We need a remote-driven crawler that climbs the outside of steel storage tanks and strips old paint and rust with water at 2,800 bar, sucking up the water and debris as it goes. Our customers are tank-maintenance contractors. Refineries won't empty the neighbouring tanks for them any more, so it has to be allowed in Zone 2, gas group IIB, T4, to IEC 60079. Figure on 60 a year.

It works on vertical walls, pointing any way, on tanks from 10 m across with 10 mm plate or thicker. The steel is wet, up to 50 °C in the sun, with weld seams up to 3 mm high. It carries 60 kg of hose, water and cable, and I want 1.5 times in hand against both slipping and peeling off. If the power fails it must stay where it is. It should clean a lane at least 220 mm wide and travel at 14 m/min or more. Without its hoses, keep it within 1,100 mm wide, 1,000 long and 500 high, and under 120 kg, or it won't go through the gates and onto the small davits. IP66, please.

The trailer stands outside the zone with the pump, a compressor, 48 V at 1.3 kW and a vacuum unit that draws 250 m³/h. The water hose ends in a male M26 x 1.5, the suction hose slips over a 56 mm tube, and the tether is a 16 mm cable with power, CAN and the stop loop. We have the usual job-shop kit: press brake, lathes, TIG, tube bender, mills, laser. Regular suppliers do castings, mouldings, extrusions, forgings, printed parts, rubber, springs, heat treatment and plating.

**Design reasoning**

## What the wall asks for

I allow 100 kg for the crawler. With 60 kg of load, 160 × 9.81 = 1,570 N pulls along the wall, so the tyres must grip with 2,360 N.

Eight 0.45 mm nozzles (0.159 mm² each) push the head off with 2 × 0.67 × 280 × 8 × 0.159 = 480 N. Pointing down, hoses hung 0.40 m off the wall, at the high hoop (its clips hold them at 0.33 to 0.35, which I leave in hand), lift the tail with 590 × 0.40 = 236 N m. Weight and jets bring that to about 410 N m, so the tail needs 615.

## Layout

| Question | Taken | Rejected | Why it loses |
|---|---|---|---|
| Holding on | permanent magnets, clear of the wall | vacuum chambers | 8.4 kN at 50 kPa needs 0.17 m², sealed over wet seams, and lets go with the pump |
| Wheels | two twin-wheel modules that tilt | four wheels on a rigid frame | at 5 m radius, wheels 272 and 448 mm from the middle differ by 12.7 mm, so two hang free |
| Motor | lengthwise, right-angle gear | across, between the wheels | motor, brake, encoder and gearbox are 243 mm long; the tyres leave 132 |
| Head | hinged on the cross tube | fixed to the frame | the wall comes up to 8 mm closer, out of 27 at the nozzles |
| Ignition | pressurised housings | flameproof housings | thick shells and long flame joints round every motor and drive, under a 120 kg limit |

The modules stand 720 mm apart. That leaves 500 mm between the inner tyres for a 424 mm shroud. Two rails run back from the cross tube to a platform with the electrics canister; a tail castor sits under it, on a bridge between the rails. The platform is 12 mm thick: 600 N on the high hoop would put about 210 MPa at a screw hole of an 8 mm one, close to what 6061-T6 bears, and puts 210 × (8/12)² = 93 MPa here. The modules steer by skidding.

## Staying on the wall

Each module carries N50SH magnets, 117 × 182 × 31 mm, on a steel yoke. Their can stands 11 mm off the wall, and over 8 with the tyres squashed, so a 3 mm seam passes. I estimate 4.6 kN a module on 10 mm plate, and 4.2 at 60 °C. At a wet friction of 0.4 the grip is (2 × 4.2 − 0.48) × 0.4 = 3.2 kN.

Two smaller packs beside the tail castor, with 154 mm of magnet each, pull about 1.37 kN each, 0.415 m behind the axle: 1,137 N m. The main magnets sit 16 mm behind the axle and add 2 × 4.6 × 16 = 147. The total of 1,280 N m falls to about 900 when hot and with the castor on a seam.

With 118 mm of magnet a pack pulls 1.15 kN at 0.397 m, and the total, hot and on a seam, is 750, of which the main magnets give 134. That is too little for full torque in reverse, so the packs reach 36 mm further to the rear. The wall's plate nears saturation there, and I count the added pole length at half its worth: 1 + 36 / 94 / 2 = 1.19 times the pull, and (750 − 134) × 1.19 × 415 / 397 + 134 = 900 N m.

## Axes: needed and given

- **Drive.** Climbing takes 1,570 × 0.145 / 2 = 114 N m a module, and about 140 with rolling loss. A 1.9 N m servo through 40:1 planetary and 5:21 hypoid stages (168:1) gives 319 N m, or 270 at 85%. The planetary's 60 N m allows 252, and the hypoid sets the rating at 200. At 3,000 rpm the 290 mm tyres run 16 m/min.
- **Axle.** Over a seam a wheel carries 2.8 kN, 48 mm outboard of its 6206 bearing. That is 134 N m. Driving across the wall adds a quarter of the weight at the tyre's radius, 1,570 / 4 × 0.145 = 57 N m, so the 30 mm seat sees 72 MPa of bending, and the 25 mm hexagon beside it (2.8 × 28 + 57) / 1.6 = 85; fatigue at the hexagon's notch has to be worked out.
- **Brake.** It closes without power and holds 2 × 168 = 336 N m, against 114.
- **Reverse.** Drive torque then lifts the tail, so current is held to rated torque: 2 × 200 = 400 N m.
- **Tilt.** A 5 m radius needs asin(360/5,000) = 4.1°; the joint gives ±8°. A skidding turn puts 350 N m on two bushes 34 mm apart: 10.3 kN each, 57 MPa on 18 × 10 mm.
- **Head float, ±4°.** The spring (163 N/mm, compressed 11 mm, 62 mm below the hinge) gives 111 N m. Jets take 37, weight and brush 18. The rest bears 265 N of hose pull at the outlet, 211 mm above the hinge.
- **Jet rotor.** Nozzles canted 3° give 480 × sin 3° × 0.118 = 3 N m. The bought swivel's eddy-current brake limits the speed to 1,500 rpm.

## Water in, debris out

The outer jets run at 125 mm radius, for a 250 mm lane. A thick-walled bore at 280 MPa sees √3 × 280 = 485 MPa; hub and nozzle holders are 15-5PH steel aged at 580 °C, which yields at 860. Sharp bore crossings would reach about 900, so they are rounded by abrasive flow and autofrettaged. A flat spider takes the jets' thrust off the high-pressure tubes.

A ring brush floats on eight pins. Its curtain leaves a 2 mm gap, 2π × 191 × 2 = 2,400 mm², for about 1 kPa of suction. Three 38 mm hoses lead to one outlet, a 56 mm tube for the trailer's suction hose. The swivel's inlet takes the M26 × 1.5 water hose, and a gland for 10 to 17 mm the tether.

## No spark in Zone 2

The trailer sends 10 l/min of clean air into the canister. It passes through a tube in each module's cable, sweeps the motor housing and returns by its own hose. Power comes on after five minutes at 4 l/min from each module: 40 l, about ten canister fills. It goes off if either return falls short. Ordinary servos and contactors can then be used. Housing joints close metal on metal over O-rings, which also serves IP66.

The tether enters the canister's shell from behind, so no cable turns with a dome. The module cables run behind the guard tube.

## Pieces, materials, processes

At 60 a year most shapes are cut from stock; only the tyres get a mould.

| Pieces | Material | Process | What it asks of the shape |
|---|---|---|---|
| Reducer housings, drive boxes, trunnion blocks, clamps | 6061-T6 | milling | rounded pocket corners |
| Wheels, bearing caps, domes, canister shell | 6061-T6 | turning, some milling | each bearing cap's seats turned in one chucking |
| Side plates, rails, platform | 6061-T6 | laser, drilling | flat outlines; dowel holes reamed |
| Motor housings | 6061-T6 | sawing, laser, welding | sealing faces cut after welding |
| Shroud, tray | 5052-H32 | laser; skirt rolled | constant thickness |
| Cross tube and lugs, guard, magnet cans | 304 | grinding, laser, bending, welding | welds clear of running faces |
| Axles, trunnions, tilt pins, fork sleeves | 420 | turning, milling, hardening, grinding | ground seats |
| Rotor hub, nozzle holders | 15-5PH | milling, ageing, autofrettage | each port cut from its own side |
| Magnet yokes | S235, nickel-plated | milling | flat seats |
| Tyres | natural rubber | vulcanised on the wheel | tread segments draw out radially |
| Springs | 301 | coiling | head spring's ends ground |

Bought: servos, drives, gearboxes, hypoid sets, bearings, seals, magnets, resin, castors, brush, swivel, high-pressure tubes, nozzles, hoses, hose clips, glands, valves and electrics.

## Building it and getting back in

Weldments are finished first. The head is built on its shroud and clamped to the cross tube; the swivel and rotor go in from below as one cartridge. Rails, platform, tail, guard and canister follow. Each module is hung last, on one pin. It has a fork on both sides, so one build serves left and right. In the canister, three plugs come off and the tray slides out.

## Against the brief

| Target | Verdict |
|---|---|
| Slipping, 1.5 | 3.2 / 1.57 = 2.0 hot and wet, about 1.7 nose up, when the load leans on the tail castor; missed with the wheels on a seam if the main magnets lose a quarter there, as the tail packs do: (2 × 4.2 × 0.75 − 0.48) × 0.4 / 1.57 = 1.48, and less nose up, so they must grow; pull to be tested, also with the wheels on a seam |
| Peeling, 1.5 | met by estimate in steady climbing, hot and on a seam: 900 / 410 = 2.2; not shown there at full torque in reverse, nose down, where 900 / (410 + 400 − 228) = 1.55 is too close for an estimated pull, and 118 mm of magnet would give 1.3; the tail packs' pull, and backing over a seam on 400 N m, have to be tested, and the reverse current cut if the pull falls short |
| Holds without power | met: magnets, and 336 against 114 N m |
| 10 m tanks | met for tilt: 4.1° of 8° |
| 3 mm seams | over 8 mm under the modules on a flat wall and 8 − 82 × 340 / 10,000 = 5.2 driving round a 10 m tank, about 5 under the tail packs on a 4 m radius; to be tested |
| Lane 220 mm | met: 250 |
| 14 m/min | met: 16 |
| 1,100 × 1,000 × 500 mm | met: 988 (about 1,000 at full tilt) × 881 × 416 |
| 120 kg | about 106 by estimate; the 6 over my allowance add 4% to the pull along the wall, and leave 1.7 / 1.04 = 1.6 against slipping, nose up on plain wall; to be weighed |
| 1.3 kW | climbing takes 2 × 140 × 1.87 = 520 W at the wheels; but the supply is laid out for 32 A, and 32 × 48 = 1,540 W is too much for the trailer, so the input must be capped at 27 A; input to be tested |
| Zone 2, IIB T4; IP66 | to be tested; first the swivel's temperature has to be worked out, as it sheds up to 3 × 157 = 470 W and T4 allows 135 °C |

Weak spots:

- More than 265 N of hose pull lifts the head's castors, and on a 4 m radius 160 N does. A lifted head lets the jets throw grit out under the brush, and loose straps get forgotten, so two lugs are welded under the high hoop, each with a worm-drive clip welded to its end: one for a suction hose of 60 to 80 mm outside, one for a water hose of 20 to 32. If a band breaks, a spare clip goes through the lug's slot. With 400 N in its band and a friction of 0.3, a clip holds 2π × 400 × 0.3 = 750 N. The clips still have to be tightened on site.
- Hub and holders are 15-5PH, at a higher price, because 420 is less tough. They are proved at 4,200 bar, and their crossings need a fatigue test. The pressure for their autofrettage is still missing: it has to be worked out from the stresses at the rounded crossings, so that these stay in compression and the walls don't yield right through.
- A kinked air return stops work.

design.py (build123d, millimetres) builds the pieces and their assembly, and ends with product, the parts list, where each made piece names the folder of its shop programs. Its other words: bodies: what moves as one, the first standing still; joins: how the copies of a body hold; joints: a tree, each at 0 in the pose drawn; stops: copies that meet at the end of a range; couples: gears, screws, belts and cables; rolls: how it runs on the floor; springs: their two ends; cables: drawn only; order: each copy with the way it comes from, and how far; show: about six seconds of the product at work; along: threaded on before the wire is fixed; bends: pressed aside as the other moves; carries: the load of its use; yearly: how many are made in a year; spec: the ratings, loads, sizes and flows of such a product; drives: what moves each axis; tools: tool points with their payload; tolerances: datums, sizes and fits that matter, by piece. Part 1 of 4:

FILE: design.py
"""Explosion-proof magnetic hydroblasting crawler: two twin-wheel drive modules, a floating 2800 bar head and a tail frame."""

from collections import namedtuple
from math import cos, hypot, radians, sin, sqrt, tan

from build123d import *


# ---------------------------------------------------------------- standards
PITCH = {3: 0.5, 4: 0.7, 5: 0.8, 6: 1, 8: 1.25, 10: 1.5, 12: 1.75, 20: 2.5}  # ISO 261 coarse
FINE = 1.5  # pitch of gland, port and axle threads
CLEAR = {3: 3.4, 4: 4.5, 5: 5.5, 6: 6.6, 8: 9, 10: 11}  # ISO 273 medium
SOCKET = {3: (5.5, 2.5), 4: (7, 3), 5: (8.5, 4), 6: (10, 5), 8: (13, 6), 10: (16, 8)}  # ISO 4762 head and key
SUNK, BUTTON = 2.24, 1.9  # head diameters of ISO 10642 and ISO 7380, in thread diameters
LEAD = 0.5  # lead-in chamfer
CORD, GROOVE_W, GROOVE_DEEP = 2.5, 3.4, 2  # O-rings and their grooves
SLIP, RAMP = 0.2, 1  # play and lead-in of what slides in between the side plates
K6 = 0.01  # bearing seats on shafts

# ---------------------------------------------------------------- drive module, about the middle of its axle
MODULE_X, WHEEL_X, TYRE_R = 360, 88, 145
TYRE_W, TYRE_CROWN, LUGS, TREAD_ROOT, TREAD_DRAFT, TREAD_DEEP, TREAD_SWEEP, CENTRE_GROOVE = 44, 1.5, 40, 1.6, 25, 3.7, 15, 2
RIM_R, RIM_W, RIM_LIP, RIM_CONE, WEB_T, DISH_FILLET = 130, 42, 4, 8, 8, 5
HUB_D, HUB_IN, HUB_OUT, WHEEL_HOLE_D, WHEEL_HOLE_R = 46, 28, 20, 61, 74
AXLE_END, AXLE_THREAD, AXLE_RELIEF = 134, 24, 103
WHEEL_SEAT, SEAT_CORNERS, SEAT_PLAY = 25, 28.4, 0.1  # a hexagon drives each wheel: 66 MPa on its flats when a tyre skids at 280 N m
AXLE_D, GEAR_SEAT, COLLAR_D, COLLAR_X = 30, 34, 40, 12
GEAR_KEY, GEAR_KEY_X = (10, 8, 40, 5, 3.3), -10  # DIN 6885: width, height, length, depth in shaft and hub
SET_SHIM = 0.5  # DIN 988 shims set the hypoid's mesh and the bearings' preload
AXLE_BEARING, BEARING_X = (30, 62, 16), 32  # 6206
AXLE_SEAL, SEAL_X = (40, 52, 7), 50  # DIN 3760
SPACER_X, SPACER_BORE = BEARING_X + AXLE_BEARING[2], AXLE_D + 0.05
SPACER_L = WHEEL_X - HUB_IN - SPACER_X
SEAT_X = WHEEL_X - HUB_IN - LEAD
CASE_W, CASE_FRONT, CASE_REAR, CASE_BOTTOM, CASE_TOP, CASE_STEP = 88, -50, 84, -69, 79, 53
NOTCH_W, NOTCH_Y, NOTCH_Z, RECESS_Y, RECESS_TOP = 48, 26, 55, 18, 72
CASE_BORE = 92
CASE_HOLES = [(x, y, CASE_TOP) for x in (-34, 34) for y in (-38, 38)]
CASE_SMALL_HOLES = [(x, 0, CASE_TOP) for x in (-34, 34)]
CAP_D, CAP_T, CAP_HUB_D, CAP_HUB_T, CAP_PCD, CAP_ANGLE, CAP_GROOVE = 116, 5, 66, 8, 104, 55, 14
CAP_HOLES = [(a * CAP_PCD / 2 * cos(radians(CAP_ANGLE)), b * CAP_PCD / 2 * sin(radians(CAP_ANGLE))) for a in (-1, 1) for b in (-1, 1)]
SIDE_T, SIDE_FRONT, SIDE_REAR, SIDE_TOP, SIDE_LOW, SIDE_FOOT, SIDE_FOOT_W = 6, 55, 228, 86, 34, -92, 76
SIDE_SCREW = (70, 15)
SIDE_X = CASE_W / 2 + SIDE_T
FRONT_T, FRONT_TOP = 5, 49
FRONT_HOLES = [(x, z) for x in (-34, 34) for z in (37, -57)]
LID_T, LID_REAR = 2, 222
LID_HOLES = [(s * (SIDE_X - SIDE_T / 2), y) for s in (-1, 1) for y in (62, 137, 212)]
EYE_Z, EYE_R, EYE_CORD, EYE_THREAD = 186, 25, 16, 20
EYE_FOOT, EYE_TAPPED, EYE_DRILLED = 57, 25.5, 30

PINION_TEETH, GEAR_TEETH, PLANETARY = 5, 21, 40
HYPOID = GEAR_TEETH / PINION_TEETH
OFFSET = -8  # the hypoid's offset: motor axis below the axle
GEAR_D, PINION_TIP, PINION_END = 88, 26, 89
PINION_BEARING, PINION_BEARING_Y = (25, 52, 15), 50  # 7205
ADAPTER_T, ADAPTER_H, ADAPTER_BORE, ADAPTER_SPIGOT, ADAPTER_RING = 12, 122, 44, 4, 75
ADAPTER_HOLES, ADAPTER_SCREWS = ([(s * x, z) for s in (-1, 1) for z in (-50, 50)] for x in (30, 12))  # for the motor housing, and its own
ADAPTER_SINK = 6.5
GEARBOX_D, GEARBOX_L, GEARBOX_PILOT, GEARBOX_PCD, SHAFT_D = 70, 84, 52, 62, 14  # 70 mm planetary face
MOTOR_W, MOTOR_L, MOTOR_PILOT, MOTOR_PCD, MOTOR_FLANGE, BRAKE_L, ENCODER_L = 60, 100, 50, 70, 8, 35, 24  # 60 mm servo face
HUB_SCREW = (3, 11.5, GEARBOX_L - 12)  # clamps the motor shaft
GEARBOX_Y = CASE_REAR + ADAPTER_T
MOTOR_Y = GEARBOX_Y + GEARBOX_L
TUBE_W, TUBE_WALL, TUBE_CORNER, NECK_T = 80, 4, 6, 8
END_T, END_BORE, END_SCREWS = 10, 65, [(x, z) for x in (-27, 27) for z in (-27, 27)]
NECK_RING, END_RING, BOX_RING = (80, 80, 8), (72, 72, 8), (79, 137, 12)  # centre lines of the housing's O-rings: width, height, corner
FLANGE_Y, FLANGE_T, FLANGE_W, FLANGE_BOTTOM, BOX_TOP = 328, 8, 110, -63, 102
FLANGE_HOLES = [(x, z) for x in (-48.5, 48.5) for z in (-56.5, -6, 45, 95.5)] + [(x, -56.5) for x in (-17, 17)]
FLANGE_TOP_HOLES = [(x, 95.5) for x in (-17, 17)]
TUBE_L = FLANGE_Y - END_T - GEARBOX_Y - NECK_T
BOX_Y = FLANGE_Y + FLANGE_T
BOX_W, BOX_L, BOX_BOTTOM, BOX_FLANGE_T, BOX_CHAMFER = 82, 76, -51, 6, 3
ROOM_W, ROOM_L, ROOM_BOTTOM, ROOM_TOP, ROOM_CORNER = 72, 68, -44, 86, 8.5
ROOM_Z = (ROOM_BOTTOM + ROOM_TOP) / 2
ENTRY_X, SMALL_ENTRY, LARGE_ENTRY, PLUG_SUNK, PLUG_L = 17, (12, 23.5), (16, 56.5), 3, 12  # thread and place
VALVE_L, RETURN_HOSE, AIR_HOSE = 26, 8, 12
BOX_GLAND_Z, DRIVE_Z, DRIVE_SIZE = 8, 54, (54, 54, 28)
DRIVE_HOLES = [(x, z) for x in (-20, 20) for z in (-20, 20)]

CROSS_Y, CROSS_Z = 188, 200
PIVOT_Z = CROSS_Z - TYRE_R
BLOCK_FRONT, BLOCK_WINDOW = 128, (56, 26, 148)  # window: width, length, place
BLOCK_HOLES = [(y, z) for y in (141, 219) for z in (43, 68)]
BLOCK_DOWELS = [(CROSS_Y + s * 22, PIVOT_Z) for s in (-1, 1)]  # they take the module's moment from the side plates to the block, and the trunnions' flanges shut them in
BLOCK_DOWEL_D, BLOCK_DOWEL_L, BLOCK_DOWEL_TIGHT, PULL_THREAD, PULL_DEEP = 8, 20, 0.01, 5, 8  # ISO 8735, m6, with a thread to draw them out by
BLOCK_DOWEL_SUNK = 0.3  # driven home, they lie so far under the side plates' faces
BLOCK_DOWEL_HOLE = BLOCK_DOWEL_L + BLOCK_DOWEL_SUNK - SIDE_T - SLIP / 2
TRUNNION_W, TRUNNION_CORNER, TRUNNION_L, TRUNNION_SCREW_X, TRUNNION_SINK = 28, 4, 46, 24, 10.5  # a square takes the drive's reaction and the magnets' moment to the frame: 50 MPa at rated torque
TRUNNION_FLANGE_D, TRUNNION_FLANGE_T, PIVOT_X, TILT = 55, 6, 73, 8
EAR_R, EAR_IN, EAR_Y = 16, 12, 22  # the ears stand wide, so that a skidding turn under drive (350 N m) puts 58 MPa on their bushes
BUSH_D, BUSH_FLANGE_D, BUSH_FLANGE_T, FORK_PLAY = 22, 28, 1, 0.1
TONGUE_W = 2 * (EAR_IN - BUSH_FLANGE_T - FORK_PLAY)
PIN_D, PIN_NOSE_D, PIN_L, PIN_COLLAR_D, PIN_COLLAR_T, PIN_NECK_L, PIN_HEX, PIN_HEAD_L = 18, 14, 58, 24, 3, 12, 19, 10
CIRCLIP, CIRCLIP_Z = (17, 23, 1.2), 2 * EAR_Y + 0.2  # DIN 471: groove, outside, thickness
PIN_LOCK, PIN_DIMPLE = 8, 2.5

SHIM_T, YOKE_L, YOKE_LUG_W, YOKE_NOTCH_Y, YOKE_LUG_Z = 1, 140, 18, -56, -80
YOKE_STEP, YOKE_BOTTOM = -93, -101
YOKE_SCREWS, YOKE_SLOT = [(y, -82) for y in (-11, 8, 27)], 2
MAGNET_Y = 16  # the magnets pull behind the axle, so that each module presses the tail down with 72 N m
MAGNET_W, MAGNET_END, MAGNET_FACE, MAGNET_CHAMFER, MIDDLE_L = 39, 91, -132, 26, 24
MAGNET_SCREW, MAGNET_SCREW_Y = 5, 39
MAGNET_HOLES = [(k * MAGNET_W, MAGNET_Y + j * MAGNET_SCREW_Y) for k in (-1, 0, 1) for j in (-1, 0, 1)]
CAN_W, CAN_END, CAN_T, CAN_BEND, CHEEK_T = 120, MAGNET_END + 4.5, 1.5, 2, 3
CAN_BOTTOM, CAN_RAMP = -134, 29  # 11 off the wall, and over 8 with the tyres squashed
CAN_PLAY = 0.5
BASE_W, BASE_L = CAN_W - 2 * CAN_PLAY, 2 * (MAGNET_END + 2)
CHEEK_HOLES = [(y, -97) for y in (-70, 0, 70)]

# ---------------------------------------------------------------- frame
CROSS_D, CROSS_WALL, SLEEVE_D, SLEEVE_X, SLEEVE_SOCKET = 40, 4, 50, 228, 30
SLEEVE_TIGHT, CROSS_PIN_D = 0.04, 12
SLEEVE_PIN = MODULE_X - PIVOT_X - SLEEVE_X
FORK_REACH = PIVOT_X - SIDE_X - TRUNNION_FLANGE_T
SLEEVE_L = SLEEVE_PIN + FORK_REACH - 0.5
TONGUE_ROOT = SLEEVE_PIN - EAR_R - 3
RAIL_X, RAIL_T, LUG_T = 105, 15, 10
RAIL_FRONT, RAIL_REAR, RAIL_NOSE, RAIL_DIP, RAIL_LIFT = 240, 436, 186, 139, 106
RAIL_SCREWS = [(251, 171), (273, 146), (304, 124)]
RAIL_DOWELS, RAIL_DOWEL = [(251, 150), (323, 122)], (8, 24)
PLATFORM_W, PLATFORM_FRONT, PLATFORM_REAR, PLATFORM_Z, PLATFORM_T = 298, 348, 488, 144, 12
PLATFORM_SCREWS = [(s * (RAIL_X + RAIL_T / 2), y) for s in (-1, 1) for y in (385, 424)]
PLATFORM_HOLES = [(s * x, y) for s in (-1, 1) for x, y in ((140, 360), (137, 410))]
BRIDGE_FRONT, BRIDGE_Z, BRIDGE_T, BRIDGE_SCREWS = 340, 96, 12, (351, 385, 415)
TAIL_Y, TAIL_PLATE, TAIL_PITCH, TAIL_WHEEL_D, TAIL_WHEEL_W, TAIL_TRAIL = 402, (77, 67), (61.5, 51.5), 65, 40, 20
PACK_OUT, PACK_Y, PACK_L, PACK_TOP, PACK_SCREW_Y, PACK_SCREW_DOWN = 116, 415, 165, 76, 32, 8  # the shroud clears the cases by over 4 at its stop
PACK_W, PACK_Z, PACK_RAMP = 58, 10, 4.5  # under load it clears a flat wall by 8.6 and one of 4 m radius by 5
PACK_WALL, PACK_FLOOR, PACK_ROOM_L, PACK_CORNER = 3, 1.8, 155, 8.5
PACK_MAGNET_W, PACK_POLE_L, PACK_MAGNET_H, PACK_MAGNET_SCREW, PACK_YOKE_T, PACK_POST_Y, PACK_POST_D = 51, 65, 44, 6, 20, 12, 16
POLE_BEVEL, POUR_BEVEL = 7, 12
PACK_X, PACK_H, PACK_POLE_Y = PACK_OUT - PACK_W / 2, PACK_TOP - PACK_Z, (MIDDLE_L + PACK_POLE_L) / 2
GUARD_D, GUARD_WALL, GUARD_X, GUARD_Y, GUARD_Z, GUARD_BEND, GUARD_END, HOOP_END = 32, 2, 455, 454, 119, 100, 217, 4
HIGH_HOOP, LOW_HOOP = (274, 54, 59), (213, 41, 3)  # radius, centre's distance from the guard tube, slope
HOSE_LUG, CLIP_SLOT, HOSE_SPLAY = (50, 30, 8), (16, 21, 25), 10  # lug: length, reach from the hoop's axis, thickness; slot: width, start, end; degrees round the hoop
SUCTION_CLIP, WATER_CLIP, CLIP_W, CLIP_T = 70, 27, 12, 1  # bores; band
SADDLE_X, SADDLE_W, SADDLE_L, SADDLE_PITCH, SADDLE_GAP, SADDLE_CAP, SADDLE_EAR = 137, 20, 60, 45, 1, 24, 14
GUARD_PIN_D, GUARD_PIN_L = 8, 40

CANISTER_Y, CANISTER_Z, CANISTER_D, SHELL_L = 418, 246, 156, 220
SHELL_BORE, SHELL_THREAD, SHELL_LAND, DOME_SPIGOT, DOME_BORE, DOME_HOLLOW = 136, 144, 146, 24, 128, 37
DOME_RELIEF, DOME_LOCK, DOME_LOCK_Z, HOOK_HOLE = 141, 4, 10, (5.1, 5, 5)  # a set screw stands behind each dome's thread; a hook spanner's hole: diameter, depth, place
DOME_SKIRT, DOME_KNUCKLE, DOME_CROWN, DOME_FLAT_D = 8, 30, 160, 36
DOME_CENTRE = DOME_SKIRT - sqrt((DOME_CROWN - DOME_KNUCKLE) ** 2 - (CANISTER_D / 2 - DOME_KNUCKLE) ** 2)
DOME_FLAT = DOME_CENTRE + sqrt(DOME_CROWN**2 - (DOME_FLAT_D / 2) ** 2)
GLAND_XS, GLAND_SEAT, GLAND_SPOT, GLAND_THREAD, AIR_THREAD = (-58, 0, 58), 76, 30, 20, 25
TETHER_SPOT, TETHER_THREAD = 35, 25  # the tether enters the shell from behind, so that no cable turns with a dome
FOOT_X, FOOT_T, FOOT_L, FOOT_PITCH, FOOT_EAR = 50, 12, 130, 116, 10
TRAY_T, TRAY_H, TRAY_SLOT, TRAY_HOLE_D = 3, 139.4, 3.4, 18
TRAY_L = SHELL_L - 2 * DOME_SPIGOT - 0.4
TRAY_WAYS = [(-68, -44), (24, 50), (24, -50)]
BOARD_L, BOARD_W, BOARD_T, STANDOFF_H = 100, 70, 1.6, 8
BOARD_HOLES = [(x, y) for x in (-45, 45) for y in (-30, 30)]
BOARD_PLUGS = [(-42, -10), (38, 14), (38, -16)]  # supply, link and coils
TERMINAL, CONTACTOR, CONVERTER = (24, 76, 30), (34, 30, 32), (36, 60, 14)  # bodies
TERMINAL_AT, CONTACTOR_AT, CONVERTER_AT, EAR_T, EAR_OUT = [(72, 0)], [(-6, 28), (-6, -28)], [(-66, 10)], 3, 4
CONNECTOR, CONNECTOR_GRIP, CONNECTOR_Z, CONNECTOR_YS = (18, 10, 8), 16, 9, (-25, 0, 25)  # the plugs' noses: width, height, depth; sockets and fuses face the shell's right mouth
FUSE, FUSE_Z = (19, 5, 6), 22  # ISO 8820-3 blade fuses: width, thickness, what stands out

# ---------------------------------------------------------------- blasting head
HEAD_Y, SHROUD_R, SHROUD_TOP, SHROUD_RIM, TOP_T, SKIRT_T, FLOAT = 112, 212, 96, 24, 8, 4, 4
ARM_X, ARM_T, ARM_TIP, ARM_KNEE, ARM_RAIL, ARM_CROWN, ARM_SCREWS = 105.5, 20, -18, 16, 26, 42, (7, 59, 110, 162, 206)
ARM_HOLE, CLAMP_FACE_HOLES = (37, 116), [(s * 13, -22.5) for s in (-1, 1)]  # spare fixing holes
CLAMP_R, CLAMP_W, CLAMP_BORE, CLAMP_BOLT_Y, CLAMP_BOLT_X, CLAMP_SEAT, CLAMP_PAD = 32, 37, 40.3, 26, (10, 28), 12, (32, 31)
DOWEL_D, DOWEL_L, DOWEL_HOLE, DOWEL_SLIP = 3, 8, 6, 3.1
DOWELS = [(sum(CLAMP_BOLT_X) / 2, s * CLAMP_BOLT_Y, 0) for s in (-1, 1)]
CLAMP_HOLES = [(x, y) for x in (4.5, 32.5) for y in (-11.5, 11.5)]
BRACKET_ANGLE, BRACKET_W, BRACKET_T, BRACKET_DROP, BRACKET_NOSE, CASTOR_OUT = 34, 24, 10, 16, 40, 59
BRACKET_HOLES = [(0, -41), (-7, -11), (7, -11)]
CASTOR_D, CASTOR_W, CASTOR_TRAIL, CASTOR_DISC = 50, 21, 20, 40
GUIDES, GUIDE_R, GUIDE_D, GUIDE_H, GUIDE_FLANGE_T, GUIDE_PITCH = 8, 194, 14, 26, 2.5, 28
GUIDE_PIN_D, GUIDE_PIN_OUT = 6, 8
GUIDE_SPIGOT, GUIDE_BORE, GUIDE_RELIEF, GUIDE_LAND, LAND_Z = 11, 6.5, 8.5, 6, 88
BRUSH_DROP, BRUSH_TRAVEL, BRUSH_ROCK = 4, 10, 2
BRUSH_IN, BRUSH_OUT, BRISTLE_L, BRUSH_TOP, TUFTS, TUFT_D, TUFT_ROWS = 186, 205.5, 22, 44, 124, 2.5, (204, 197)
CURTAIN_R, CURTAIN_T, CURTAIN_GAP, WIPER_Z = 190, 2, 2, 40  # they leave 2400 mm2 open: about 1 kPa of suction at 250 m3 an hour
BRUSH_SPRING = (1, 14.5, 7.5, 62)  # wire, outside, active coils, free length
HOLDER_D, HOLDER_H, HOLDER_FLANGE_D, HOLDER_FLANGE_T, HOLDER_SEAT, HOLDER_BORE = 86, 92, 120, 8, 20, 64.5
HOLDER_SLIT_Y, HOLDER_SLIT_Z, HOLDER_SLIT_W, HOLDER_SCREW, HOLDER_TOP_R, HOLDER_WEEP_Z = -8, 62, 1.5, (14, -36, 77), 36, 72
HOLDER_HOLES = [(s * 51 * sin(radians(a)), -51 * cos(radians(a))) for s in (-1, 1) for a in (45, 115)]
SWIVEL_D, SWIVEL_TOP, INLET_TOP, INLET_HEX, INLET_THREAD = 58, 216, 247, 36, 26
SWIVEL_COLLAR_D, SWIVEL_COLLAR_T, SHAFT_FLATS = 64, 6, 17  # the collar takes the jets' thrust; the flats hold the shaft while the hub is tightened
SWIVEL_VENTS, SWIVEL_VENT_R = 8, 26
ROTOR_Z, ROTOR_TOP, HUB_W, HUB_BELOW, HUB_ABOVE, HUB_BOSS, HUB_CORNER, WATER_D, WEEP_D = 50, 16, 64, 14, 46, 36, 18, 5, 2
JET_START, JET_RADII, JET_W, JET_L, JET_BELOW = 80, (110, 125), 28, 54, 17
SPIDER_T, SPIDER_WAIST, SPIDER_HOLE = 6, 44, 6.2
HUB_HOLES, JET_HOLES = [(x, y) for x in (-21, 21) for y in (-21, 21)], [(38, y) for y in (-8.5, 8.5)]
JET_CANT = 3  # machined into the nozzles' ports: 480 N of thrust give 3 N m, the way that tightens the hub on its shaft
Port = namedtuple("Port", "thread pitch length seat bore tip")  # 60 degree cone-and-thread joints: the plug's tip seals in the seat
SHAFT_PORT, LANCE_PORT, NOZZLE_PORT = Port(16, FINE, 19, 9, 5.2, 6.5), Port(20, FINE, 13, 6.6, 4.2, 5.6), Port(8, 1, 9, 5, 2.8, 3.6)
SEAT_SLOPE = tan(radians(30))
SHAFT_DEEP, LANCE_DEEP, NOZZLE_DEEP = (p.length + 3 * p.pitch + (p.seat - p.tip) / 2 / SEAT_SLOPE for p in (SHAFT_PORT, LANCE_PORT, NOZZLE_PORT))
LANCE_D, LANCE_BORE, LANCE_PITCH = 9.53, 3.2, 25.4 / 24  # 3/8 inch high-pressure tube, 3/8-24 UNF left hand
JET_COLLAR, JET_GLAND = (13.5, 5, 18), (22, 6, 20, 30)  # from the tube's tip: diameter, start, end; flats, thread's start, hexagon's start, end
LANCE_START, LANCE_L = HUB_W / 2 - LANCE_DEEP, JET_START - HUB_W / 2 + 2 * LANCE_DEEP
PLATE_Y, PLATE_T, PLATE_W, TIE_TOP, TIE_T, TIE_W, TIE_SCREW_X, FOOT_SCREW_X = 155, 10, 74, 243, 15, 34, 8, 21
POST_Y, POST_T, POST_W, POST_WAIST, POST_NECK, POST_TOP, POST_SCREWS = 209, 15, 68, 38, 26, 330, (296, 319)
SPRING_Z, SPRING_SEAT, SPRING_LUG_T, SPRING_TOE = 138, -6, 20, -98
CUP_D, CUP_BORE, CUP_DEEP, CUP_FLOOR, CUP_FLANGE, CUP_SCREW_R = 52, 48, 24, 2.5, (77, 56, 6), 32.5  # flange: diameter, flats, thickness
# The head's spring (163 N/mm) gives 111 N m on a flat wall and 89 on one of 4 m radius, against 37 from the jets and 18 from weight and brush: 265 and 160 N are left for the hoses' pull.
HEAD_SPRING = (8, 46, 4, 76)  # wire, outside, active coils, free length; ground and preset, it stays 11 clear of solid at the stop
SPRING_SHIM = (35, 45, 1)  # DIN 988 shims in the cup set it, by 10 N m each
MANIFOLD_W, MANIFOLD_Z, MANIFOLD_H, MANIFOLD_BORE, MANIFOLD_FLOOR, BRANCH_Z, BRANCH_SLOPE = 60, 285, 67, 47, 12, 39, 20
MANIFOLD_Y = POST_Y + POST_T + MANIFOLD_W / 2
OUTLET_D, OUTLET_H, OUTLET_FLANGE_T = 56, 59, 6
OUTLET_HOLES = [(x, y) for x in (-25, 25) for y in (-25, 25)]
HOSE_BORE, HOSE_D, STUB_L, SPIGOT_D, SPIGOT_H, SPIGOT_BORE, SPIGOT_THREAD, BRANCH_L = 38, 47, 24, 48, 16, 30, 36, 22
SPIGOT_HOOK = (3.1, 4)  # a hook spanner's hole
SIDE_PORT = (184, 99)
REAR_PORT = (0, 281)
HOSE_BEND, HOSE_LEAD, HOSE_CORNER, HOSE_DROP, REAR_DROP = 100, 91, (201, 171, 246), 186, 45

X, Y, Z = Vector(1, 0, 0), Vector(0, 1, 0), Vector(0, 0, 1)
UP, DOWN = (Align.CENTER, Align.CENTER, Align.MIN), (Align.CENTER, Align.CENTER, Align.MAX)
CUT = Mode.SUBTRACT


# ================================================================ features
def at(point, out=Z, x=None):
    """The place whose z points out of the face at point."""
    return Plane(origin=point, x_dir=x or (Y if abs(Vector(out).X) > 0.99 else X - Vector(out) * Vector(out).X), z_dir=out).location


def polar(r, angle):
    return r * cos(radians(angle)), r * sin(radians(angle))


def profile(plane, points):
    """A closed outline; a point's third number is the radius of that corner."""
    with BuildSketch(plane) as sketch:
        Polygon(*[p[:2] for p in points], align=None)
        for u, v, r in (p for p in points if len(p) == 3):
            fillet(sketch.vertices().sort_by_distance((u, v, 0))[0], r)
    return sketch.sketch


def oblong(u0, u1, v0, v1, r=0):
    return [(u, v, r) if r else (u, v) for u, v in ((u0, v0), (u1, v0), (u1, v1), (u0, v1))]


def bevelled(wide, long, bevel):
    """A rectangle about the origin, with its corners cut off."""
    return mirrored([(wide / 2 - bevel, -long / 2), (wide / 2, bevel - long / 2), (wide / 2, long / 2 - bevel), (wide / 2 - bevel, long / 2)])


def mirrored(half):
    """An outline from its half at positive u."""
    return half + [(-p[0], *p[1:]) for p in reversed(half)]


def slab(axis, points, start, end, mode=Mode.ADD):
    """Extrudes an outline (in y and z, x and z, or x and y) along X, Y or Z."""
    plane = Plane.YZ.offset(start) if axis is X else Plane.XZ.offset(-start) if axis is Y else Plane.XY.offset(start)
    extrude(profile(plane, points), amount=end - start, dir=axis, mode=mode)


def turned(points, mode=Mode.ADD):
    """Revolves an outline of radii and heights about Z."""
    revolve(profile(Plane.XZ, points), axis=Axis.Z, mode=mode)


def hexagon(flats, start, end, mode=Mode.ADD):
    slab(Z, [polar(flats / sqrt(3), 60 * k) for k in range(6)], start, end, mode)


def drilled(points, out, d, depth):
    with Locations(*[at(p, out) for p in points]):
        Cylinder(d / 2, depth, align=DOWN, mode=CUT)


def chamfered(points, out, d, size=LEAD):
    with Locations(*[at(p, out) for p in points]):
        Cone(d / 2, d / 2 + size, size, align=DOWN, mode=CUT)


def tapped(points, out, d, depth, pitch=None):
    """A blind thread, with its core hole three pitches deeper."""
    pitch = pitch or PITCH[d]
    drilled(points, out, d, depth)
    drilled(points, out, core(d, pitch), depth + 3 * pitch)


def core(d, pitch):
    return round(d - pitch + 0.01, 1)


def countersunk(points, out, d, depth):
    drilled(points, out, CLEAR[d], depth)
    chamfered(points, out, CLEAR[d], (SUNK * d - CLEAR[d]) / 2)


def keyway(key, z, radius, side=X):
    """Cuts a key's seat in one side of a shaft along Z."""
    with BuildSketch(Plane(side * (radius - key[3]) + Z * z, x_dir=Z, z_dir=side)) as seat:
        SlotOverall(key[2], key[0])
    extrude(seat.sketch, amount=key[1], dir=side, mode=CUT)


def ring_line(ring, margin=0):
    wide, high, corner = ring
    return oblong(-wide / 2 - margin, wide / 2 + margin, -high / 2 - margin, high / 2 + margin, corner + margin)


def ring_groove(ring, place):
    """Cuts an O-ring's groove round a four-sided opening, in the face at place."""
    with BuildSketch(Plane(place)) as groove:
        add(profile(Plane.XY, ring_line(ring, GROOVE_W / 2)))
        add(profile(Plane.XY, ring_line(ring, -GROOVE_W / 2)), mode=CUT)
    extrude(groove.sketch, amount=GROOVE_DEEP, dir=-Plane(place).z_dir, mode=CUT)


def square(pcd):
    return [polar(pcd / 2, 45 + 90 * k) for k in range(4)]


def pitched(point, angle):
    """A point of the head (y and z from the cross tube) when the head has floated by angle."""
    return point[0] * cos(radians(angle)) - point[1] * sin(radians(angle)), point[0] * sin(radians(angle)) + point[1] * cos(radians(angle))


# ================================================================ drive module
def make_wheel():
    bore, lip = WHEEL_SEAT / 2, RIM_R - RIM_LIP
    with BuildPart() as wheel:
        halves = [[(bore, s * (hub - LEAD)), (bore + LEAD, s * hub), (HUB_D / 2, s * hub), (HUB_D / 2, s * WEB_T / 2, DISH_FILLET), (lip - RIM_CONE, s * WEB_T / 2, DISH_FILLET),
                   (lip, s * RIM_W / 2), (RIM_R - LEAD, s * RIM_W / 2), (RIM_R, s * (RIM_W / 2 - LEAD))] for s, hub in ((1, HUB_OUT), (-1, HUB_IN))]
        turned(halves[0] + halves[1][::-1])
        drilled([(*polar(WHEEL_HOLE_R, 90 * k), WEB_T) for k in range(4)], Z, WHEEL_HOLE_D, 2 * WEB_T)
        hexagon(WHEEL_SEAT, -HUB_IN, HUB_OUT, CUT)
    return wheel.part


def make_tyre():
    half, floor = TYRE_W / 2, TYRE_R - TREAD_DEEP
    with BuildPart() as tyre:  # antistatic, 80 Shore A, vulcanised on the blasted and primed rim
        side = [(RIM_R, half), (TYRE_R - TYRE_CROWN, half), (TYRE_R, CENTRE_GROOVE / 2), (TYRE_R - 2.5, CENTRE_GROOVE / 2)]
        turned(side + [(r, -z) for r, z in reversed(side)])
        chevron = [(-TREAD_SWEEP / 2 - 1, half + 1), (TREAD_SWEEP / 2, 0), (-TREAD_SWEEP / 2 - 1, -half - 1)]
        sections = [profile(Plane.YZ.offset(floor + rise), [(u + s * (TREAD_ROOT / 2 + rise * tan(radians(TREAD_DRAFT))), v) for s in (1, -1) for u, v in chevron[::s]]) for rise in (0, 2 * TREAD_DEEP)]
        groove = loft(sections, ruled=True, mode=Mode.PRIVATE)
        with PolarLocations(0, LUGS, start_angle=180 / LUGS):
            add(groove, mode=CUT)
    return tyre.part


def axle_outline():
    def end(s):
        thread, corners = AXLE_THREAD / 2, SEAT_CORNERS / 2
        return [(r, s * z) for r, z in [(AXLE_D / 2 + K6 / 2, BEARING_X), (AXLE_D / 2 + K6 / 2, SEAT_X - 2), (corners, SEAT_X), (corners, AXLE_RELIEF - 2), (thread, AXLE_RELIEF),
                (thread - 1.2, AXLE_RELIEF), (thread - 1.2, AXLE_RELIEF + 3), (thread, AXLE_RELIEF + 3), (thread, AXLE_END - 1.2), (thread - 1.2, AXLE_END), (0, AXLE_END)]]
    gear = GEAR_SEAT / 2 - 0.01
    return end(-1)[::-1] + [(gear - LEAD, -BEARING_X), (gear, LEAD - BEARING_X), (gear, COLLAR_X), (COLLAR_D / 2, COLLAR_X), (COLLAR_D / 2, BEARING_X)] + end(1)


def make_axle():
    with BuildPart() as axle:
        turned(axle_outline())
        for s in (-1, 1):
            with BuildSketch(Plane.XY.offset(s * SEAT_X)) as flats:
                Circle(AXLE_D)
                RegularPolygon((WHEEL_SEAT - SEAT_PLAY) / 2, 6, major_radius=False, mode=CUT)
            extrude(flats.sketch, amount=AXLE_RELIEF - SEAT_X, dir=Z * s, mode=CUT)
            drilled([(0, 0, s * AXLE_END)], Z * s, 3.3, 8)
        keyway(GEAR_KEY, GEAR_KEY_X, GEAR_SEAT / 2)
    return axle.part


def make_wheel_spacer():
    return make_sleeve(SPACER_BORE, AXLE_SEAL[0], SPACER_L)  # the nut clamps hub and bearing on it, and the lip seal runs on it


def make_reducer_housing():
    half = CASE_W / 2
    with BuildPart() as housing:
        slab(X, [(CASE_FRONT, CASE_BOTTOM), (CASE_REAR, CASE_BOTTOM), (CASE_REAR, CASE_STEP), (-CASE_FRONT, CASE_STEP), (-CASE_FRONT, CASE_TOP), (CASE_FRONT, CASE_TOP)], -half, half)
        for s in (-1, 1):
            slab(Z, oblong(-NOTCH_W / 2, NOTCH_W / 2, s * NOTCH_Y, s * CASE_REAR, 5.5), NOTCH_Z, CASE_TOP, CUT)
            drilled([(s * half, 0, 0)], X * s, CASE_BORE, half)
            chamfered([(s * half, 0, 0)], X * s, CASE_BORE, 1)
            tapped([(s * half, y, z) for y, z in CAP_HOLES + [SIDE_SCREW]], X * s, 6, 12)
        slab(Y, oblong(-NOTCH_W / 2, NOTCH_W / 2, NOTCH_Z, RECESS_TOP, 3.5), CASE_FRONT, -RECESS_Y, CUT)  # under the eye bolt's bridge
        pinion = [(0, CASE_REAR, OFFSET)]
        drilled(pinion, Y, PINION_BEARING[1], CASE_REAR - PINION_BEARING_Y + SET_SHIM)
        drilled(pinion, Y, ADAPTER_BORE, CASE_REAR - PINION_TIP)
        chamfered(pinion, Y, PINION_BEARING[1])
        tapped([(x, CASE_REAR, OFFSET + z) for x, z in ADAPTER_HOLES + ADAPTER_SCREWS], Y, 6, 17)
        tapped([(x, CASE_FRONT, z) for x, z in FRONT_HOLES], -Y, 4, 8)
        tapped(CASE_HOLES, Z, 8, 14)
        tapped(CASE_SMALL_HOLES, Z, 4, 8)
        drilled([(0, 0, CASE_TOP)], Z, EYE_THREAD, EYE_TAPPED)  # blind: the gears are greased for life
        drilled([(0, 0, CASE_TOP)], Z, core(EYE_THREAD, PITCH[EYE_THREAD]), EYE_DRILLED)
    return housing.part


def make_bearing_cap():
    spigot, inner, seat, seal = CASE_BORE / 2 - 0.02, BEARING_X - SIDE_X, AXLE_BEARING[1] / 2, AXLE_SEAL[1] / 2
    floor, groove = inner + AXLE_BEARING[2] + SET_SHIM, CASE_BORE / 2 - GROOVE_DEEP
    with BuildPart() as cap:
        turned([(seat + LEAD, inner), (spigot - LEAD, inner), (spigot, inner + LEAD), (spigot, -CAP_GROOVE), (groove, -CAP_GROOVE), (groove, GROOVE_W - CAP_GROOVE), (spigot, GROOVE_W - CAP_GROOVE),
                (spigot, 0), (CAP_D / 2, 0), (CAP_D / 2, CAP_T - LEAD), (CAP_D / 2 - LEAD, CAP_T), (CAP_HUB_D / 2, CAP_T), (CAP_HUB_D / 2, CAP_HUB_T - LEAD), (CAP_HUB_D / 2 - LEAD, CAP_HUB_T),
                (seal - 4, CAP_HUB_T), (seal - 4, AXLE_SEAL[2]), (seal, AXLE_SEAL[2]), (seal, 0), (seal + LEAD, -1), (seat - 3.5, -1), (seat - 3.5, floor), (seat, floor), (seat, inner + LEAD)])
        drilled([(*p, CAP_T) for p in CAP_HOLES], Z, CLEAR[6], CAP_T)
    return cap.part


def make_side_plate():
    with BuildPart() as plate:
        slab(X, [(-SIDE_FOOT_W / 2, SIDE_FOOT, 4), (SIDE_FOOT_W / 2, SIDE_FOOT, 4), (SIDE_FOOT_W / 2, -45, 12), (BLOCK_FRONT, SIDE_LOW, 12), (SIDE_REAR, SIDE_LOW, 3), (SIDE_REAR, SIDE_TOP, 3),
                 (SIDE_FRONT, SIDE_TOP), (SIDE_FRONT, 30), (-SIDE_FOOT_W / 2, 30)], 0, SIDE_T)
        with Locations(at((0, 0, 0), X)):
            Cylinder(CAP_D / 2, SIDE_T, align=UP)
        drilled([(SIDE_T, 0, 0)], X, CASE_BORE + 0.4, SIDE_T)
        slab(X, [(CROSS_Y + y, PIVOT_Z + z, r) for y, z, r in trunnion_square(0.2)], 0, SIDE_T, CUT)
        drilled([(SIDE_T, y, z) for y, z in CAP_HOLES + [SIDE_SCREW]], X, CLEAR[6], SIDE_T)
        drilled([(SIDE_T, y, z) for y, z in BLOCK_HOLES], X, CLEAR[5], SIDE_T)
        drilled([(SIDE_T, y, z) for y, z in BLOCK_DOWELS], X, BLOCK_DOWEL_D, SIDE_T)
        with BuildSketch(Plane.YZ):
            with Locations(*YOKE_SCREWS):
                SlotCenterToCenter(YOKE_SLOT, CLEAR[8], rotation=90)  # the yoke is clamped hard up against its shim, which sets the air gap by 1 either way
        extrude(amount=SIDE_T, mode=CUT)
        tapped([(SIDE_T / 2, y, SIDE_TOP) for x, y in LID_HOLES if x > 0], Z, 3, 7)
    return plate.part


def make_front_plate():
    with BuildPart() as plate:
        slab(Y, oblong(-CASE_W / 2, CASE_W / 2, CASE_BOTTOM, FRONT_TOP, 1), -FRONT_T, 0)
        countersunk([(x, -FRONT_T, z) for x, z in FRONT_HOLES], -Y, 4, FRONT_T)
    return plate.part


def make_lid():
    with BuildPart() as lid:
        slab(Z, oblong(-SIDE_X - 2, SIDE_X + 2, 0, LID_REAR - SIDE_FRONT, 1), 0, LID_T)
        drilled([(x, y - SIDE_FRONT, LID_T) for x, y in LID_HOLES], Z, CLEAR[3], LID_T)
    return lid.part


def neck_outline():
    return oblong((SLIP - CASE_W) / 2, (CASE_W - SLIP) / 2, -ADAPTER_H / 2, ADAPTER_H / 2, 3)


def make_gearbox_adapter():
    with BuildPart() as adapter:
        slab(Z, neck_outline(), 0, ADAPTER_T)
        ring_groove(NECK_RING, at(Z * ADAPTER_T))
        Cylinder(PINION_BEARING[1] / 2 - 0.03, ADAPTER_SPIGOT - SET_SHIM, align=DOWN)
        turned(oblong(ADAPTER_RING / 2, ADAPTER_RING / 2 + GROOVE_W, 0, GROOVE_DEEP), CUT)
        drilled([(0, 0, ADAPTER_T)], Z, ADAPTER_BORE, ADAPTER_T + ADAPTER_SPIGOT)
        drilled([(0, 0, ADAPTER_T)], Z, GEARBOX_PILOT, 3.5)
        chamfered([(0, 0, ADAPTER_T)], Z, GEARBOX_PILOT)
        drilled([(*p, ADAPTER_T) for p in ADAPTER_HOLES + ADAPTER_SCREWS], Z, CLEAR[6], ADAPTER_T)
        drilled([(*p, ADAPTER_T) for p in ADAPTER_SCREWS], Z, 11, ADAPTER_SINK)
        drilled([(*p, 0) for p in square(GEARBOX_PCD)], -Z, CLEAR[5], ADAPTER_T)
        drilled([(*p, 0) for p in square(GEARBOX_PCD)], -Z, 9, 6)
    return adapter.part


def tube_room():
    inner = TUBE_W / 2 - TUBE_WALL
    return oblong(-inner, inner, -inner, inner, TUBE_CORNER - TUBE_WALL)


def tube_outline():
    return oblong(-TUBE_W / 2, TUBE_W / 2, -TUBE_W / 2, TUBE_W / 2, TUBE_CORNER)


def make_motor_tube():
    with BuildPart() as tube:
        slab(Z, tube_outline(), 0, TUBE_L)
        slab(Z, tube_room(), 0, TUBE_L, CUT)
    return tube.part


def make_neck_flange():
    with BuildPart() as flange:
        slab(Z, neck_outline(), 0, NECK_T)
        slab(Z, tube_room(), 0, NECK_T, CUT)
        drilled([(*p, NECK_T) for p in ADAPTER_HOLES], Z, CLEAR[6], NECK_T)
    return flange.part


def make_tube_end():
    with BuildPart() as end:
        slab(Z, tube_outline(), 0, END_T)
        drilled([(0, 0, END_T)], Z, END_BORE, END_T)
        ring_groove(END_RING, at(Z * END_T))
        drilled([(*p, END_T) for p in END_SCREWS], Z, 5, END_T)
    return end.part


def make_box_flange():
    with BuildPart() as flange:  # it carries the drive, whose leads are plugged in before the box goes over it
        slab(Y, oblong(-FLANGE_W / 2, FLANGE_W / 2, FLANGE_BOTTOM, BOX_TOP, 2), 0, FLANGE_T)
        drilled([(0, 0, OFFSET)], -Y, END_BORE, FLANGE_T)
        drilled([(x, 0, OFFSET + z) for x, z in END_SCREWS], -Y, CLEAR[5], FLANGE_T)
        drilled([(x, 0, z) for x, z in FLANGE_HOLES], -Y, 4, FLANGE_T)
        countersunk([(x, 0, z) for x, z in FLANGE_TOP_HOLES], -Y, 4, FLANGE_T)
        tapped([(x, FLANGE_T, DRIVE_Z + z) for x, z in DRIVE_HOLES], Y, 3, 5)
    return flange.part


def make_drive_box():
    with BuildPart() as box:
        slab(Y, oblong(-FLANGE_W / 2, FLANGE_W / 2, FLANGE_BOTTOM, BOX_TOP, 2), 0, BOX_FLANGE_T)
        slab(Y, mirrored([(BOX_W / 2, BOX_BOTTOM, 2), (BOX_W / 2, BOX_TOP - BOX_CHAMFER), (BOX_W / 2 - BOX_CHAMFER, BOX_TOP)]), BOX_FLANGE_T, BOX_L)
        slab(Y, oblong(-ROOM_W / 2, ROOM_W / 2, ROOM_BOTTOM, ROOM_TOP, ROOM_CORNER), 0, ROOM_L, CUT)
        ring_groove(BOX_RING, at(Z * ROOM_Z, -Y))
        drilled([(x, 0, z) for x, z in FLANGE_HOLES], -Y, CLEAR[4], BOX_FLANGE_T)
        tapped([(x, 0, z) for x, z in FLANGE_TOP_HOLES], -Y, 4, 10)
        drilled([(0, BOX_L, BOX_GLAND_Z)], Y, GLAND_THREAD, BOX_L - ROOM_L)
        for d, y in (SMALL_ENTRY, LARGE_ENTRY):
            drilled([(s * ENTRY_X, y, BOX_TOP) for s in (-1, 1)], Z, d, BOX_TOP - ROOM_TOP + 1)
    return box.part


def trunnion_square(margin):
    half = TRUNNION_W / 2 + margin
    return oblong(-half, half, -half, half, TRUNNION_CORNER + margin)


def make_trunnion_block():
    half, (wide, long, window) = (CASE_W - SLIP) / 2, BLOCK_WINDOW
    with BuildPart() as block:
        slab(Z, oblong(-half, half, BLOCK_FRONT - CROSS_Y, SIDE_REAR - CROSS_Y - 1), SIDE_LOW - PIVOT_Z, SIDE_TOP - PIVOT_Z)
        chamfer(block.edges().group_by(Axis.Z)[0], RAMP)
        slab(Z, oblong(-wide / 2, wide / 2, window - CROSS_Y - long / 2, window - CROSS_Y + long / 2, 9), -PIVOT_Z, PIVOT_Z, CUT)
        slab(X, trunnion_square(0), -half, half, CUT)
        for s in (-1, 1):
            tapped([(s * half, y - CROSS_Y, z - PIVOT_Z) for y, z in BLOCK_HOLES], X * s, 5, 11.5)
            drilled([(s * half, y - CROSS_Y, z - PIVOT_Z) for y, z in BLOCK_DOWELS], X * s, BLOCK_DOWEL_D, BLOCK_DOWEL_HOLE)
            top = [(s * TRUNNION_SCREW_X, 0, SIDE_TOP - PIVOT_Z)]
            drilled(top, Z, CLEAR[10], SIDE_TOP - PIVOT_Z)
            drilled(top, Z, 17, TRUNNION_SINK)
    return block.part


def trunnion_outline():
    corner, flange, end = TRUNNION_W / sqrt(2) - 1, TRUNNION_FLANGE_D / 2, PIVOT_X - SIDE_X + EAR_R
    return [(0, -TRUNNION_L), (TRUNNION_W / 2 - 1, -TRUNNION_L), (corner, 4 - TRUNNION_L), (corner, 0), (flange, 0), (flange, end + LEAD), (0, end + LEAD)]


def make_trunnion():
    pin = PIVOT_X - SIDE_X
    with BuildPart() as trunnion:
        turned(trunnion_outline()[:4] + [(0, 0)])
        slab(Z, trunnion_square(-SEAT_PLAY / 2), -TRUNNION_L, 0, Mode.INTERSECT)
        Cylinder(TRUNNION_FLANGE_D / 2, TRUNNION_FLANGE_T, align=UP)
        for s in (-1, 1):
            slab(Y, oblong(-EAR_R, EAR_R, TRUNNION_FLANGE_T, pin), s * EAR_Y - (EAR_Y - EAR_IN) * (s > 0), s * EAR_Y + (EAR_Y - EAR_IN) * (s < 0))
            with Locations(at((0, s * EAR_IN, pin), Y * s)):
                Cylinder(EAR_R, EAR_Y - EAR_IN, align=UP)
        drilled([(0, EAR_Y, pin)], Y, BUSH_D, 2 * EAR_Y)
        drilled([(TRUNNION_W / 2, 0, TRUNNION_SCREW_X - SIDE_X)], X, 10, TRUNNION_W)
    return trunnion.part


def make_sleeve(bore, outside, length, edge=0.3):
    a, b = bore / 2, outside / 2
    with BuildPart() as sleeve:
        turned([(a, edge), (a + edge, 0), (b - edge, 0), (b, edge), (b, length - edge), (b - edge, length), (a + edge, length), (a, length - edge)])
    return sleeve.part

def tilt_pin_outline():
    shank, nose, collar, top = PIN_D / 2 - 0.01, PIN_NOSE_D / 2, PIN_COLLAR_D / 2, PIN_NECK_L + PIN_HEAD_L
    neck, groove, far = PIN_D / 2, CIRCLIP[0] / 2, -CIRCLIP_Z - CIRCLIP[2] - 0.1
    return [(0, -PIN_L), (nose - 1, -PIN_L), (nose, 1 - PIN_L), (nose, far - 2.5), (shank - LEAD, far - 2.5), (shank, far - 1.7), (shank, far), (groove, far), (groove, -CIRCLIP_Z), (shank, -CIRCLIP_Z), (shank, 0),
            (collar, 0), (collar, PIN_COLLAR_T), (neck + LEAD, PIN_COLLAR_T), (neck, PIN_COLLAR_T + LEAD), (neck, PIN_NECK_L - LEAD), (neck + LEAD, PIN_NECK_L), (11, PIN_NECK_L), (11, top - 1), (PIN_HEX / 2, top), (0, top)]


def make_tilt_pin():
    with BuildPart() as pin:
        turned(tilt_pin_outline())
        with BuildSketch(Plane.XY.offset(PIN_NECK_L)) as flats:
            Circle(PIN_COLLAR_D)
            RegularPolygon(PIN_HEX / 2, 6, major_radius=False, mode=CUT)
        extrude(flats.sketch, amount=PIN_HEAD_L, mode=CUT)
        drilled([(PIN_D / 2, 0, -EAR_Y)], X, PIN_LOCK + 0.2, PIN_DIMPLE)
    return pin.part


def make_magnet_yoke():
    half, top, lug = (CASE_W - SLIP) / 2, CASE_BOTTOM - SHIM_T, CASE_W / 2 - YOKE_LUG_W
    with BuildPart() as yoke:
        slab(Z, oblong(-BASE_W / 2, BASE_W / 2, MAGNET_Y - BASE_L / 2, MAGNET_Y + BASE_L / 2), YOKE_BOTTOM, YOKE_STEP)
        slab(Z, oblong(-half, half, -YOKE_L / 2, YOKE_L / 2), YOKE_STEP, top)
        slab(Z, oblong(-lug, lug, -BASE_L, YOKE_NOTCH_Y, 6.5), YOKE_STEP, top, CUT)
        for end in (0, -1):
            chamfer(yoke.edges().group_by(Axis.Z)[end], RAMP)
        tapped([(*p, YOKE_BOTTOM) for p in MAGNET_HOLES], -Z, MAGNET_SCREW, 10.5)
        for s in (-1, 1):
            tapped([(s * half, y, z) for y, z in YOKE_SCREWS], X * s, 8, 16)
            tapped([(s * BASE_W / 2, MAGNET_Y + y, z) for y, z in CHEEK_HOLES], X * s, 3, 6)
        tapped([(s * (lug + YOKE_LUG_W / 2), -YOKE_L / 2, YOKE_LUG_Z) for s in (-1, 1)], -Y, 8, 14)  # take the jig that handles the magnet unit
    return yoke.part


def make_magnet_shim():
    with BuildPart() as shim:  # its ears hook round the side plates
        slab(Z, oblong(-CASE_W / 2 - 3, CASE_W / 2 + 3, CASE_FRONT, -CASE_FRONT, 1), 0, SHIM_T)
        for s in (-1, 1):
            slab(Z, oblong(s * (CASE_W / 2 - 0.2), s * CASE_W, -SIDE_FOOT_W / 2 - 0.2, SIDE_FOOT_W / 2 + 0.2), 0, SHIM_T, CUT)
    return shim.part


def can_section(plane, inset):
    """The magnets' can: flat to the wall, with a 45 degree ramp at each end."""
    end, bottom, ramp, bend = CAN_END - inset, CAN_BOTTOM + inset, CAN_RAMP - inset * (2 - sqrt(2)), CAN_BEND + CAN_T - inset
    return profile(plane, mirrored([(end - ramp, bottom, bend), (end, bottom + ramp, bend), (end, YOKE_STEP)]))


def make_magnet_cover():
    with BuildPart() as cover:
        extrude(can_section(Plane.YZ, 0), amount=CAN_W / 2, both=True)
        extrude(can_section(Plane.YZ, CAN_T), amount=CAN_W / 2, both=True, mode=CUT)
    return cover.part


def make_magnet_cheek():
    with BuildPart() as cheek:
        extrude(can_section(Plane.YZ, 0), amount=CHEEK_T, dir=X)
        countersunk([(CHEEK_T, y, z) for y, z in CHEEK_HOLES], X, 3, CHEEK_T)
    return cheek.part


# ================================================================ frame
def make_cross_tube():
    with BuildPart() as tube:
        turned(oblong(CROSS_D / 2 - CROSS_WALL, CROSS_D / 2, -SLEEVE_X - SLEEVE_SOCKET, SLEEVE_X + SLEEVE_SOCKET))
        drilled([(CROSS_D / 2, 0, s * (SLEEVE_X + SLEEVE_SOCKET / 2)) for s in (-1, 1)], X, CROSS_PIN_D, CROSS_D)
    return tube.part


def fork_outline(stock=0):
    socket, r = (CROSS_D - SLEEVE_TIGHT) / 2, SLEEVE_D / 2
    return [(0, SLEEVE_SOCKET), (socket - stock, SLEEVE_SOCKET), (socket - stock, RAMP + stock), (socket + RAMP, 0), (r - 1, 0), (r, 1), (r, SLEEVE_L), (0, SLEEVE_L)]


def make_fork_sleeve():
    apex = SLEEVE_PIN + FORK_REACH / cos(radians(TILT))
    with BuildPart() as sleeve:
        turned(fork_outline())
        for s in (-1, 1):
            slab(X, oblong(s * TONGUE_W / 2, s * SLEEVE_D, TONGUE_ROOT, SLEEVE_L), -SLEEVE_D, SLEEVE_D, CUT)
            slab(Y, [(0, apex), (s * SLEEVE_D, apex - SLEEVE_D * tan(radians(TILT))), (s * SLEEVE_D, apex)], -SLEEVE_D, SLEEVE_D, CUT)
        drilled([(0, TONGUE_W / 2, SLEEVE_PIN)], Y, PIN_D, TONGUE_W)
        chamfered([(0, TONGUE_W / 2, SLEEVE_PIN)], Y, PIN_D)
        drilled([(SLEEVE_D / 2, 0, SLEEVE_PIN)], X, PIN_LOCK, SLEEVE_D / 2)
        drilled([(SLEEVE_D / 2, 0, SLEEVE_SOCKET / 2)], X, CROSS_PIN_D, SLEEVE_D)
    return sleeve.part


def make_rail_lug():
    with BuildPart() as lug:
        slab(X, [(-12, -12), (-12, -28, 6), (110, -90, 20), (147, -90, 6), (147, -65, 6), (109, -62, 40), (66, -14, 20), (17, 8)], 0, LUG_T)
        drilled([(LUG_T, 0, 0)], X, CROSS_D, LUG_T)
        for spots, d in ((RAIL_SCREWS, 10), (RAIL_DOWELS, RAIL_DOWEL[0])):
            drilled([(LUG_T, y - CROSS_Y, z - CROSS_Z) for y, z in spots], X, d, LUG_T)
    return lug.part


def make_spring_lug():
    front, rear, axis = PLATE_Y + PLATE_T - CROSS_Y, POST_Y - CROSS_Y, SPRING_Z - CROSS_Z
    room, finger = HEAD_SPRING[1] / 2 + 2, 10
    with BuildPart() as lug:
        slab(X, [(-15, -5), pitched((front, -CROSS_D / 2), FLOAT), pitched((front, SPRING_TOE), FLOAT), pitched((rear, SPRING_TOE), -FLOAT), pitched((rear, SPRING_TOE + 10), -FLOAT),
                 (8, axis - room), (SPRING_SEAT, axis - room), (SPRING_SEAT, axis - finger), (8, axis - finger, 3), (8, axis + finger, 3), (SPRING_SEAT, axis + finger),
                 (SPRING_SEAT, axis + room), (8, axis + room + 2, 3), (15, -10)], -SPRING_LUG_T / 2, SPRING_LUG_T / 2)
        drilled([(SPRING_LUG_T, 0, 0)], X, CROSS_D, 2 * SPRING_LUG_T)
    return lug.part


def make_rail():
    def own(points):
        return [(p[0] - RAIL_FRONT, p[1] - BRIDGE_Z, *p[2:]) for p in points]
    with BuildPart() as rail:
        slab(X, own([(RAIL_FRONT, RAIL_LIFT, 3), (308, RAIL_LIFT, 10), (326, BRIDGE_Z, 10), (RAIL_REAR, BRIDGE_Z, 2), (RAIL_REAR, PLATFORM_Z), (PLATFORM_FRONT, PLATFORM_Z), (330, RAIL_DIP, 20),
                     (296, RAIL_DIP, 40), (254, RAIL_NOSE, 8), (RAIL_FRONT, RAIL_NOSE, 3)]), 0, RAIL_T)
        slab(X, own([(252, 117, 4), (300, 117, 4), (252, 139, 4)]), 0, RAIL_T, CUT)
        drilled([(RAIL_T, *p) for p in own(RAIL_SCREWS)], X, CLEAR[10], RAIL_T)
        drilled([(RAIL_T, *p) for p in own(RAIL_DOWELS)], X, RAIL_DOWEL[0], RAIL_T)
        drilled([(RAIL_T, y - RAIL_FRONT, BRIDGE_T / 2) for y in BRIDGE_SCREWS], X, CLEAR[6], RAIL_T)
        tapped([(RAIL_T / 2, y - RAIL_FRONT, PLATFORM_Z - BRIDGE_Z) for x, y in PLATFORM_SCREWS if x > 0], Z, 6, 16)
    return rail.part


SADDLE_SCREWS = [(a * SADDLE_X, GUARD_Y + b * SADDLE_PITCH / 2) for a in (-1, 1) for b in (-1, 1)]
FOOT_SCREWS = [(a * FOOT_X, CANISTER_Y + b * FOOT_PITCH / 2) for a in (-1, 1) for b in (-1, 1)]
TAIL_SCREWS = [(a * TAIL_PITCH[0] / 2, b * TAIL_PITCH[1] / 2) for a in (-1, 1) for b in (-1, 1)]
PACK_POSTS = [(a * PACK_X, PACK_Y + b * PACK_POST_Y) for a in (-1, 1) for b in (-1, 1)]


def make_platform():
    def own(points):
        return [(x, y - CANISTER_Y, PLATFORM_T) for x, y in points]
    with BuildPart() as platform:
        slab(Z, oblong(-PLATFORM_W / 2, PLATFORM_W / 2, PLATFORM_FRONT - CANISTER_Y, PLATFORM_REAR - CANISTER_Y, 10), 0, PLATFORM_T)
        countersunk(own(PLATFORM_SCREWS + SADDLE_SCREWS), Z, 6, PLATFORM_T)
        drilled(own(FOOT_SCREWS + PLATFORM_HOLES), Z, CLEAR[6], PLATFORM_T)
    return platform.part


def make_castor_bridge():
    with BuildPart() as bridge:
        slab(Z, oblong(-RAIL_X, RAIL_X, BRIDGE_FRONT - TAIL_Y, RAIL_REAR - TAIL_Y, 1), 0, BRIDGE_T)
        drilled([(*p, BRIDGE_T) for p in TAIL_SCREWS], Z, 6, BRIDGE_T)
        drilled([(x, y - TAIL_Y, BRIDGE_T) for x, y in PACK_POSTS], Z, CLEAR[8], BRIDGE_T)
        drilled([(x, y - TAIL_Y, BRIDGE_T) for x, y in FOOT_SCREWS if y < TAIL_Y], Z, 14, BRIDGE_T)  # lets a driver through to the canister's feet
        for s in (-1, 1):
            tapped([(s * RAIL_X, y - TAIL_Y, BRIDGE_T / 2) for y in BRIDGE_SCREWS], X * s, 6, 12)
    return bridge.part


def pack_room():
    w, l = PACK_W / 2 - PACK_WALL, PACK_ROOM_L / 2
    return oblong(-w, w, -l, l, PACK_CORNER)


def tail_yoke_blank(play):
    with BuildPart() as blank:
        slab(Z, bevelled(PACK_W - 2 * PACK_WALL - play, PACK_ROOM_L - play, POUR_BEVEL), 0, PACK_YOKE_T)
        chamfer(blank.edges().group_by(Axis.Z)[-1], RAMP)
    return blank.part


def make_tail_magnet_case():
    w, l = PACK_W / 2, PACK_L / 2
    with BuildPart() as case:
        slab(Z, oblong(-w, w, -l, l, 1), 0, PACK_H)
        for s in (-1, 1):
            slab(X, [(s * (l - PACK_RAMP), 0), (s * l, 0), (s * l, PACK_RAMP)], -w, w, CUT)  # rides up over a high seam
        slab(Z, pack_room(), PACK_FLOOR, PACK_H, CUT)
        countersunk([(w, s * PACK_SCREW_Y, PACK_H - PACK_SCREW_DOWN) for s in (-1, 1)], X, 4, w)
    return case.part


def make_tail_yoke():
    with BuildPart() as yoke:
        add(tail_yoke_blank(SLIP))
        tapped([(0, s * PACK_POST_Y, PACK_YOKE_T) for s in (-1, 1)], Z, 8, 13)
        tapped([((PACK_W - SLIP) / 2 - PACK_WALL, s * PACK_SCREW_Y, PACK_YOKE_T - PACK_SCREW_DOWN) for s in (-1, 1)], X, 4, 10.5)
        tapped([(0, k * PACK_POLE_Y, 0) for k in (-1, 0, 1)], -Z, PACK_MAGNET_SCREW, 13)
    return yoke.part


def make_magnet_post():
    return make_sleeve(CLEAR[8], PACK_POST_D, BRIDGE_Z - PACK_TOP, LEAD)


def tube_along(path, outside, bore):
    with BuildSketch(Plane(path @ 0, z_dir=path % 0)) as section:
        Circle(outside / 2)
        Circle(bore / 2, mode=CUT)
    sweep(section.sketch, path=path)


def make_guard_tube():
    reach = GUARD_END - GUARD_Y
    with BuildPart() as guard:
        with BuildLine() as path:
            FilletPolyline((GUARD_X, reach), (GUARD_X, 0), (-GUARD_X, 0), (-GUARD_X, reach), radius=GUARD_BEND)
        tube_along(path.wire(), GUARD_D, GUARD_D - 2 * GUARD_WALL)
        drilled([(s * SADDLE_X, 0, GUARD_D / 2) for s in (-1, 1)], Z, GUARD_PIN_D + 0.1, GUARD_D)
    return guard.part


def hoop_start(radius, centre):
    """Where a rolled hoop's centre line ends, just short of the guard tube's axis."""
    return sqrt(radius**2 - (centre - HOOP_END) ** 2), HOOP_END
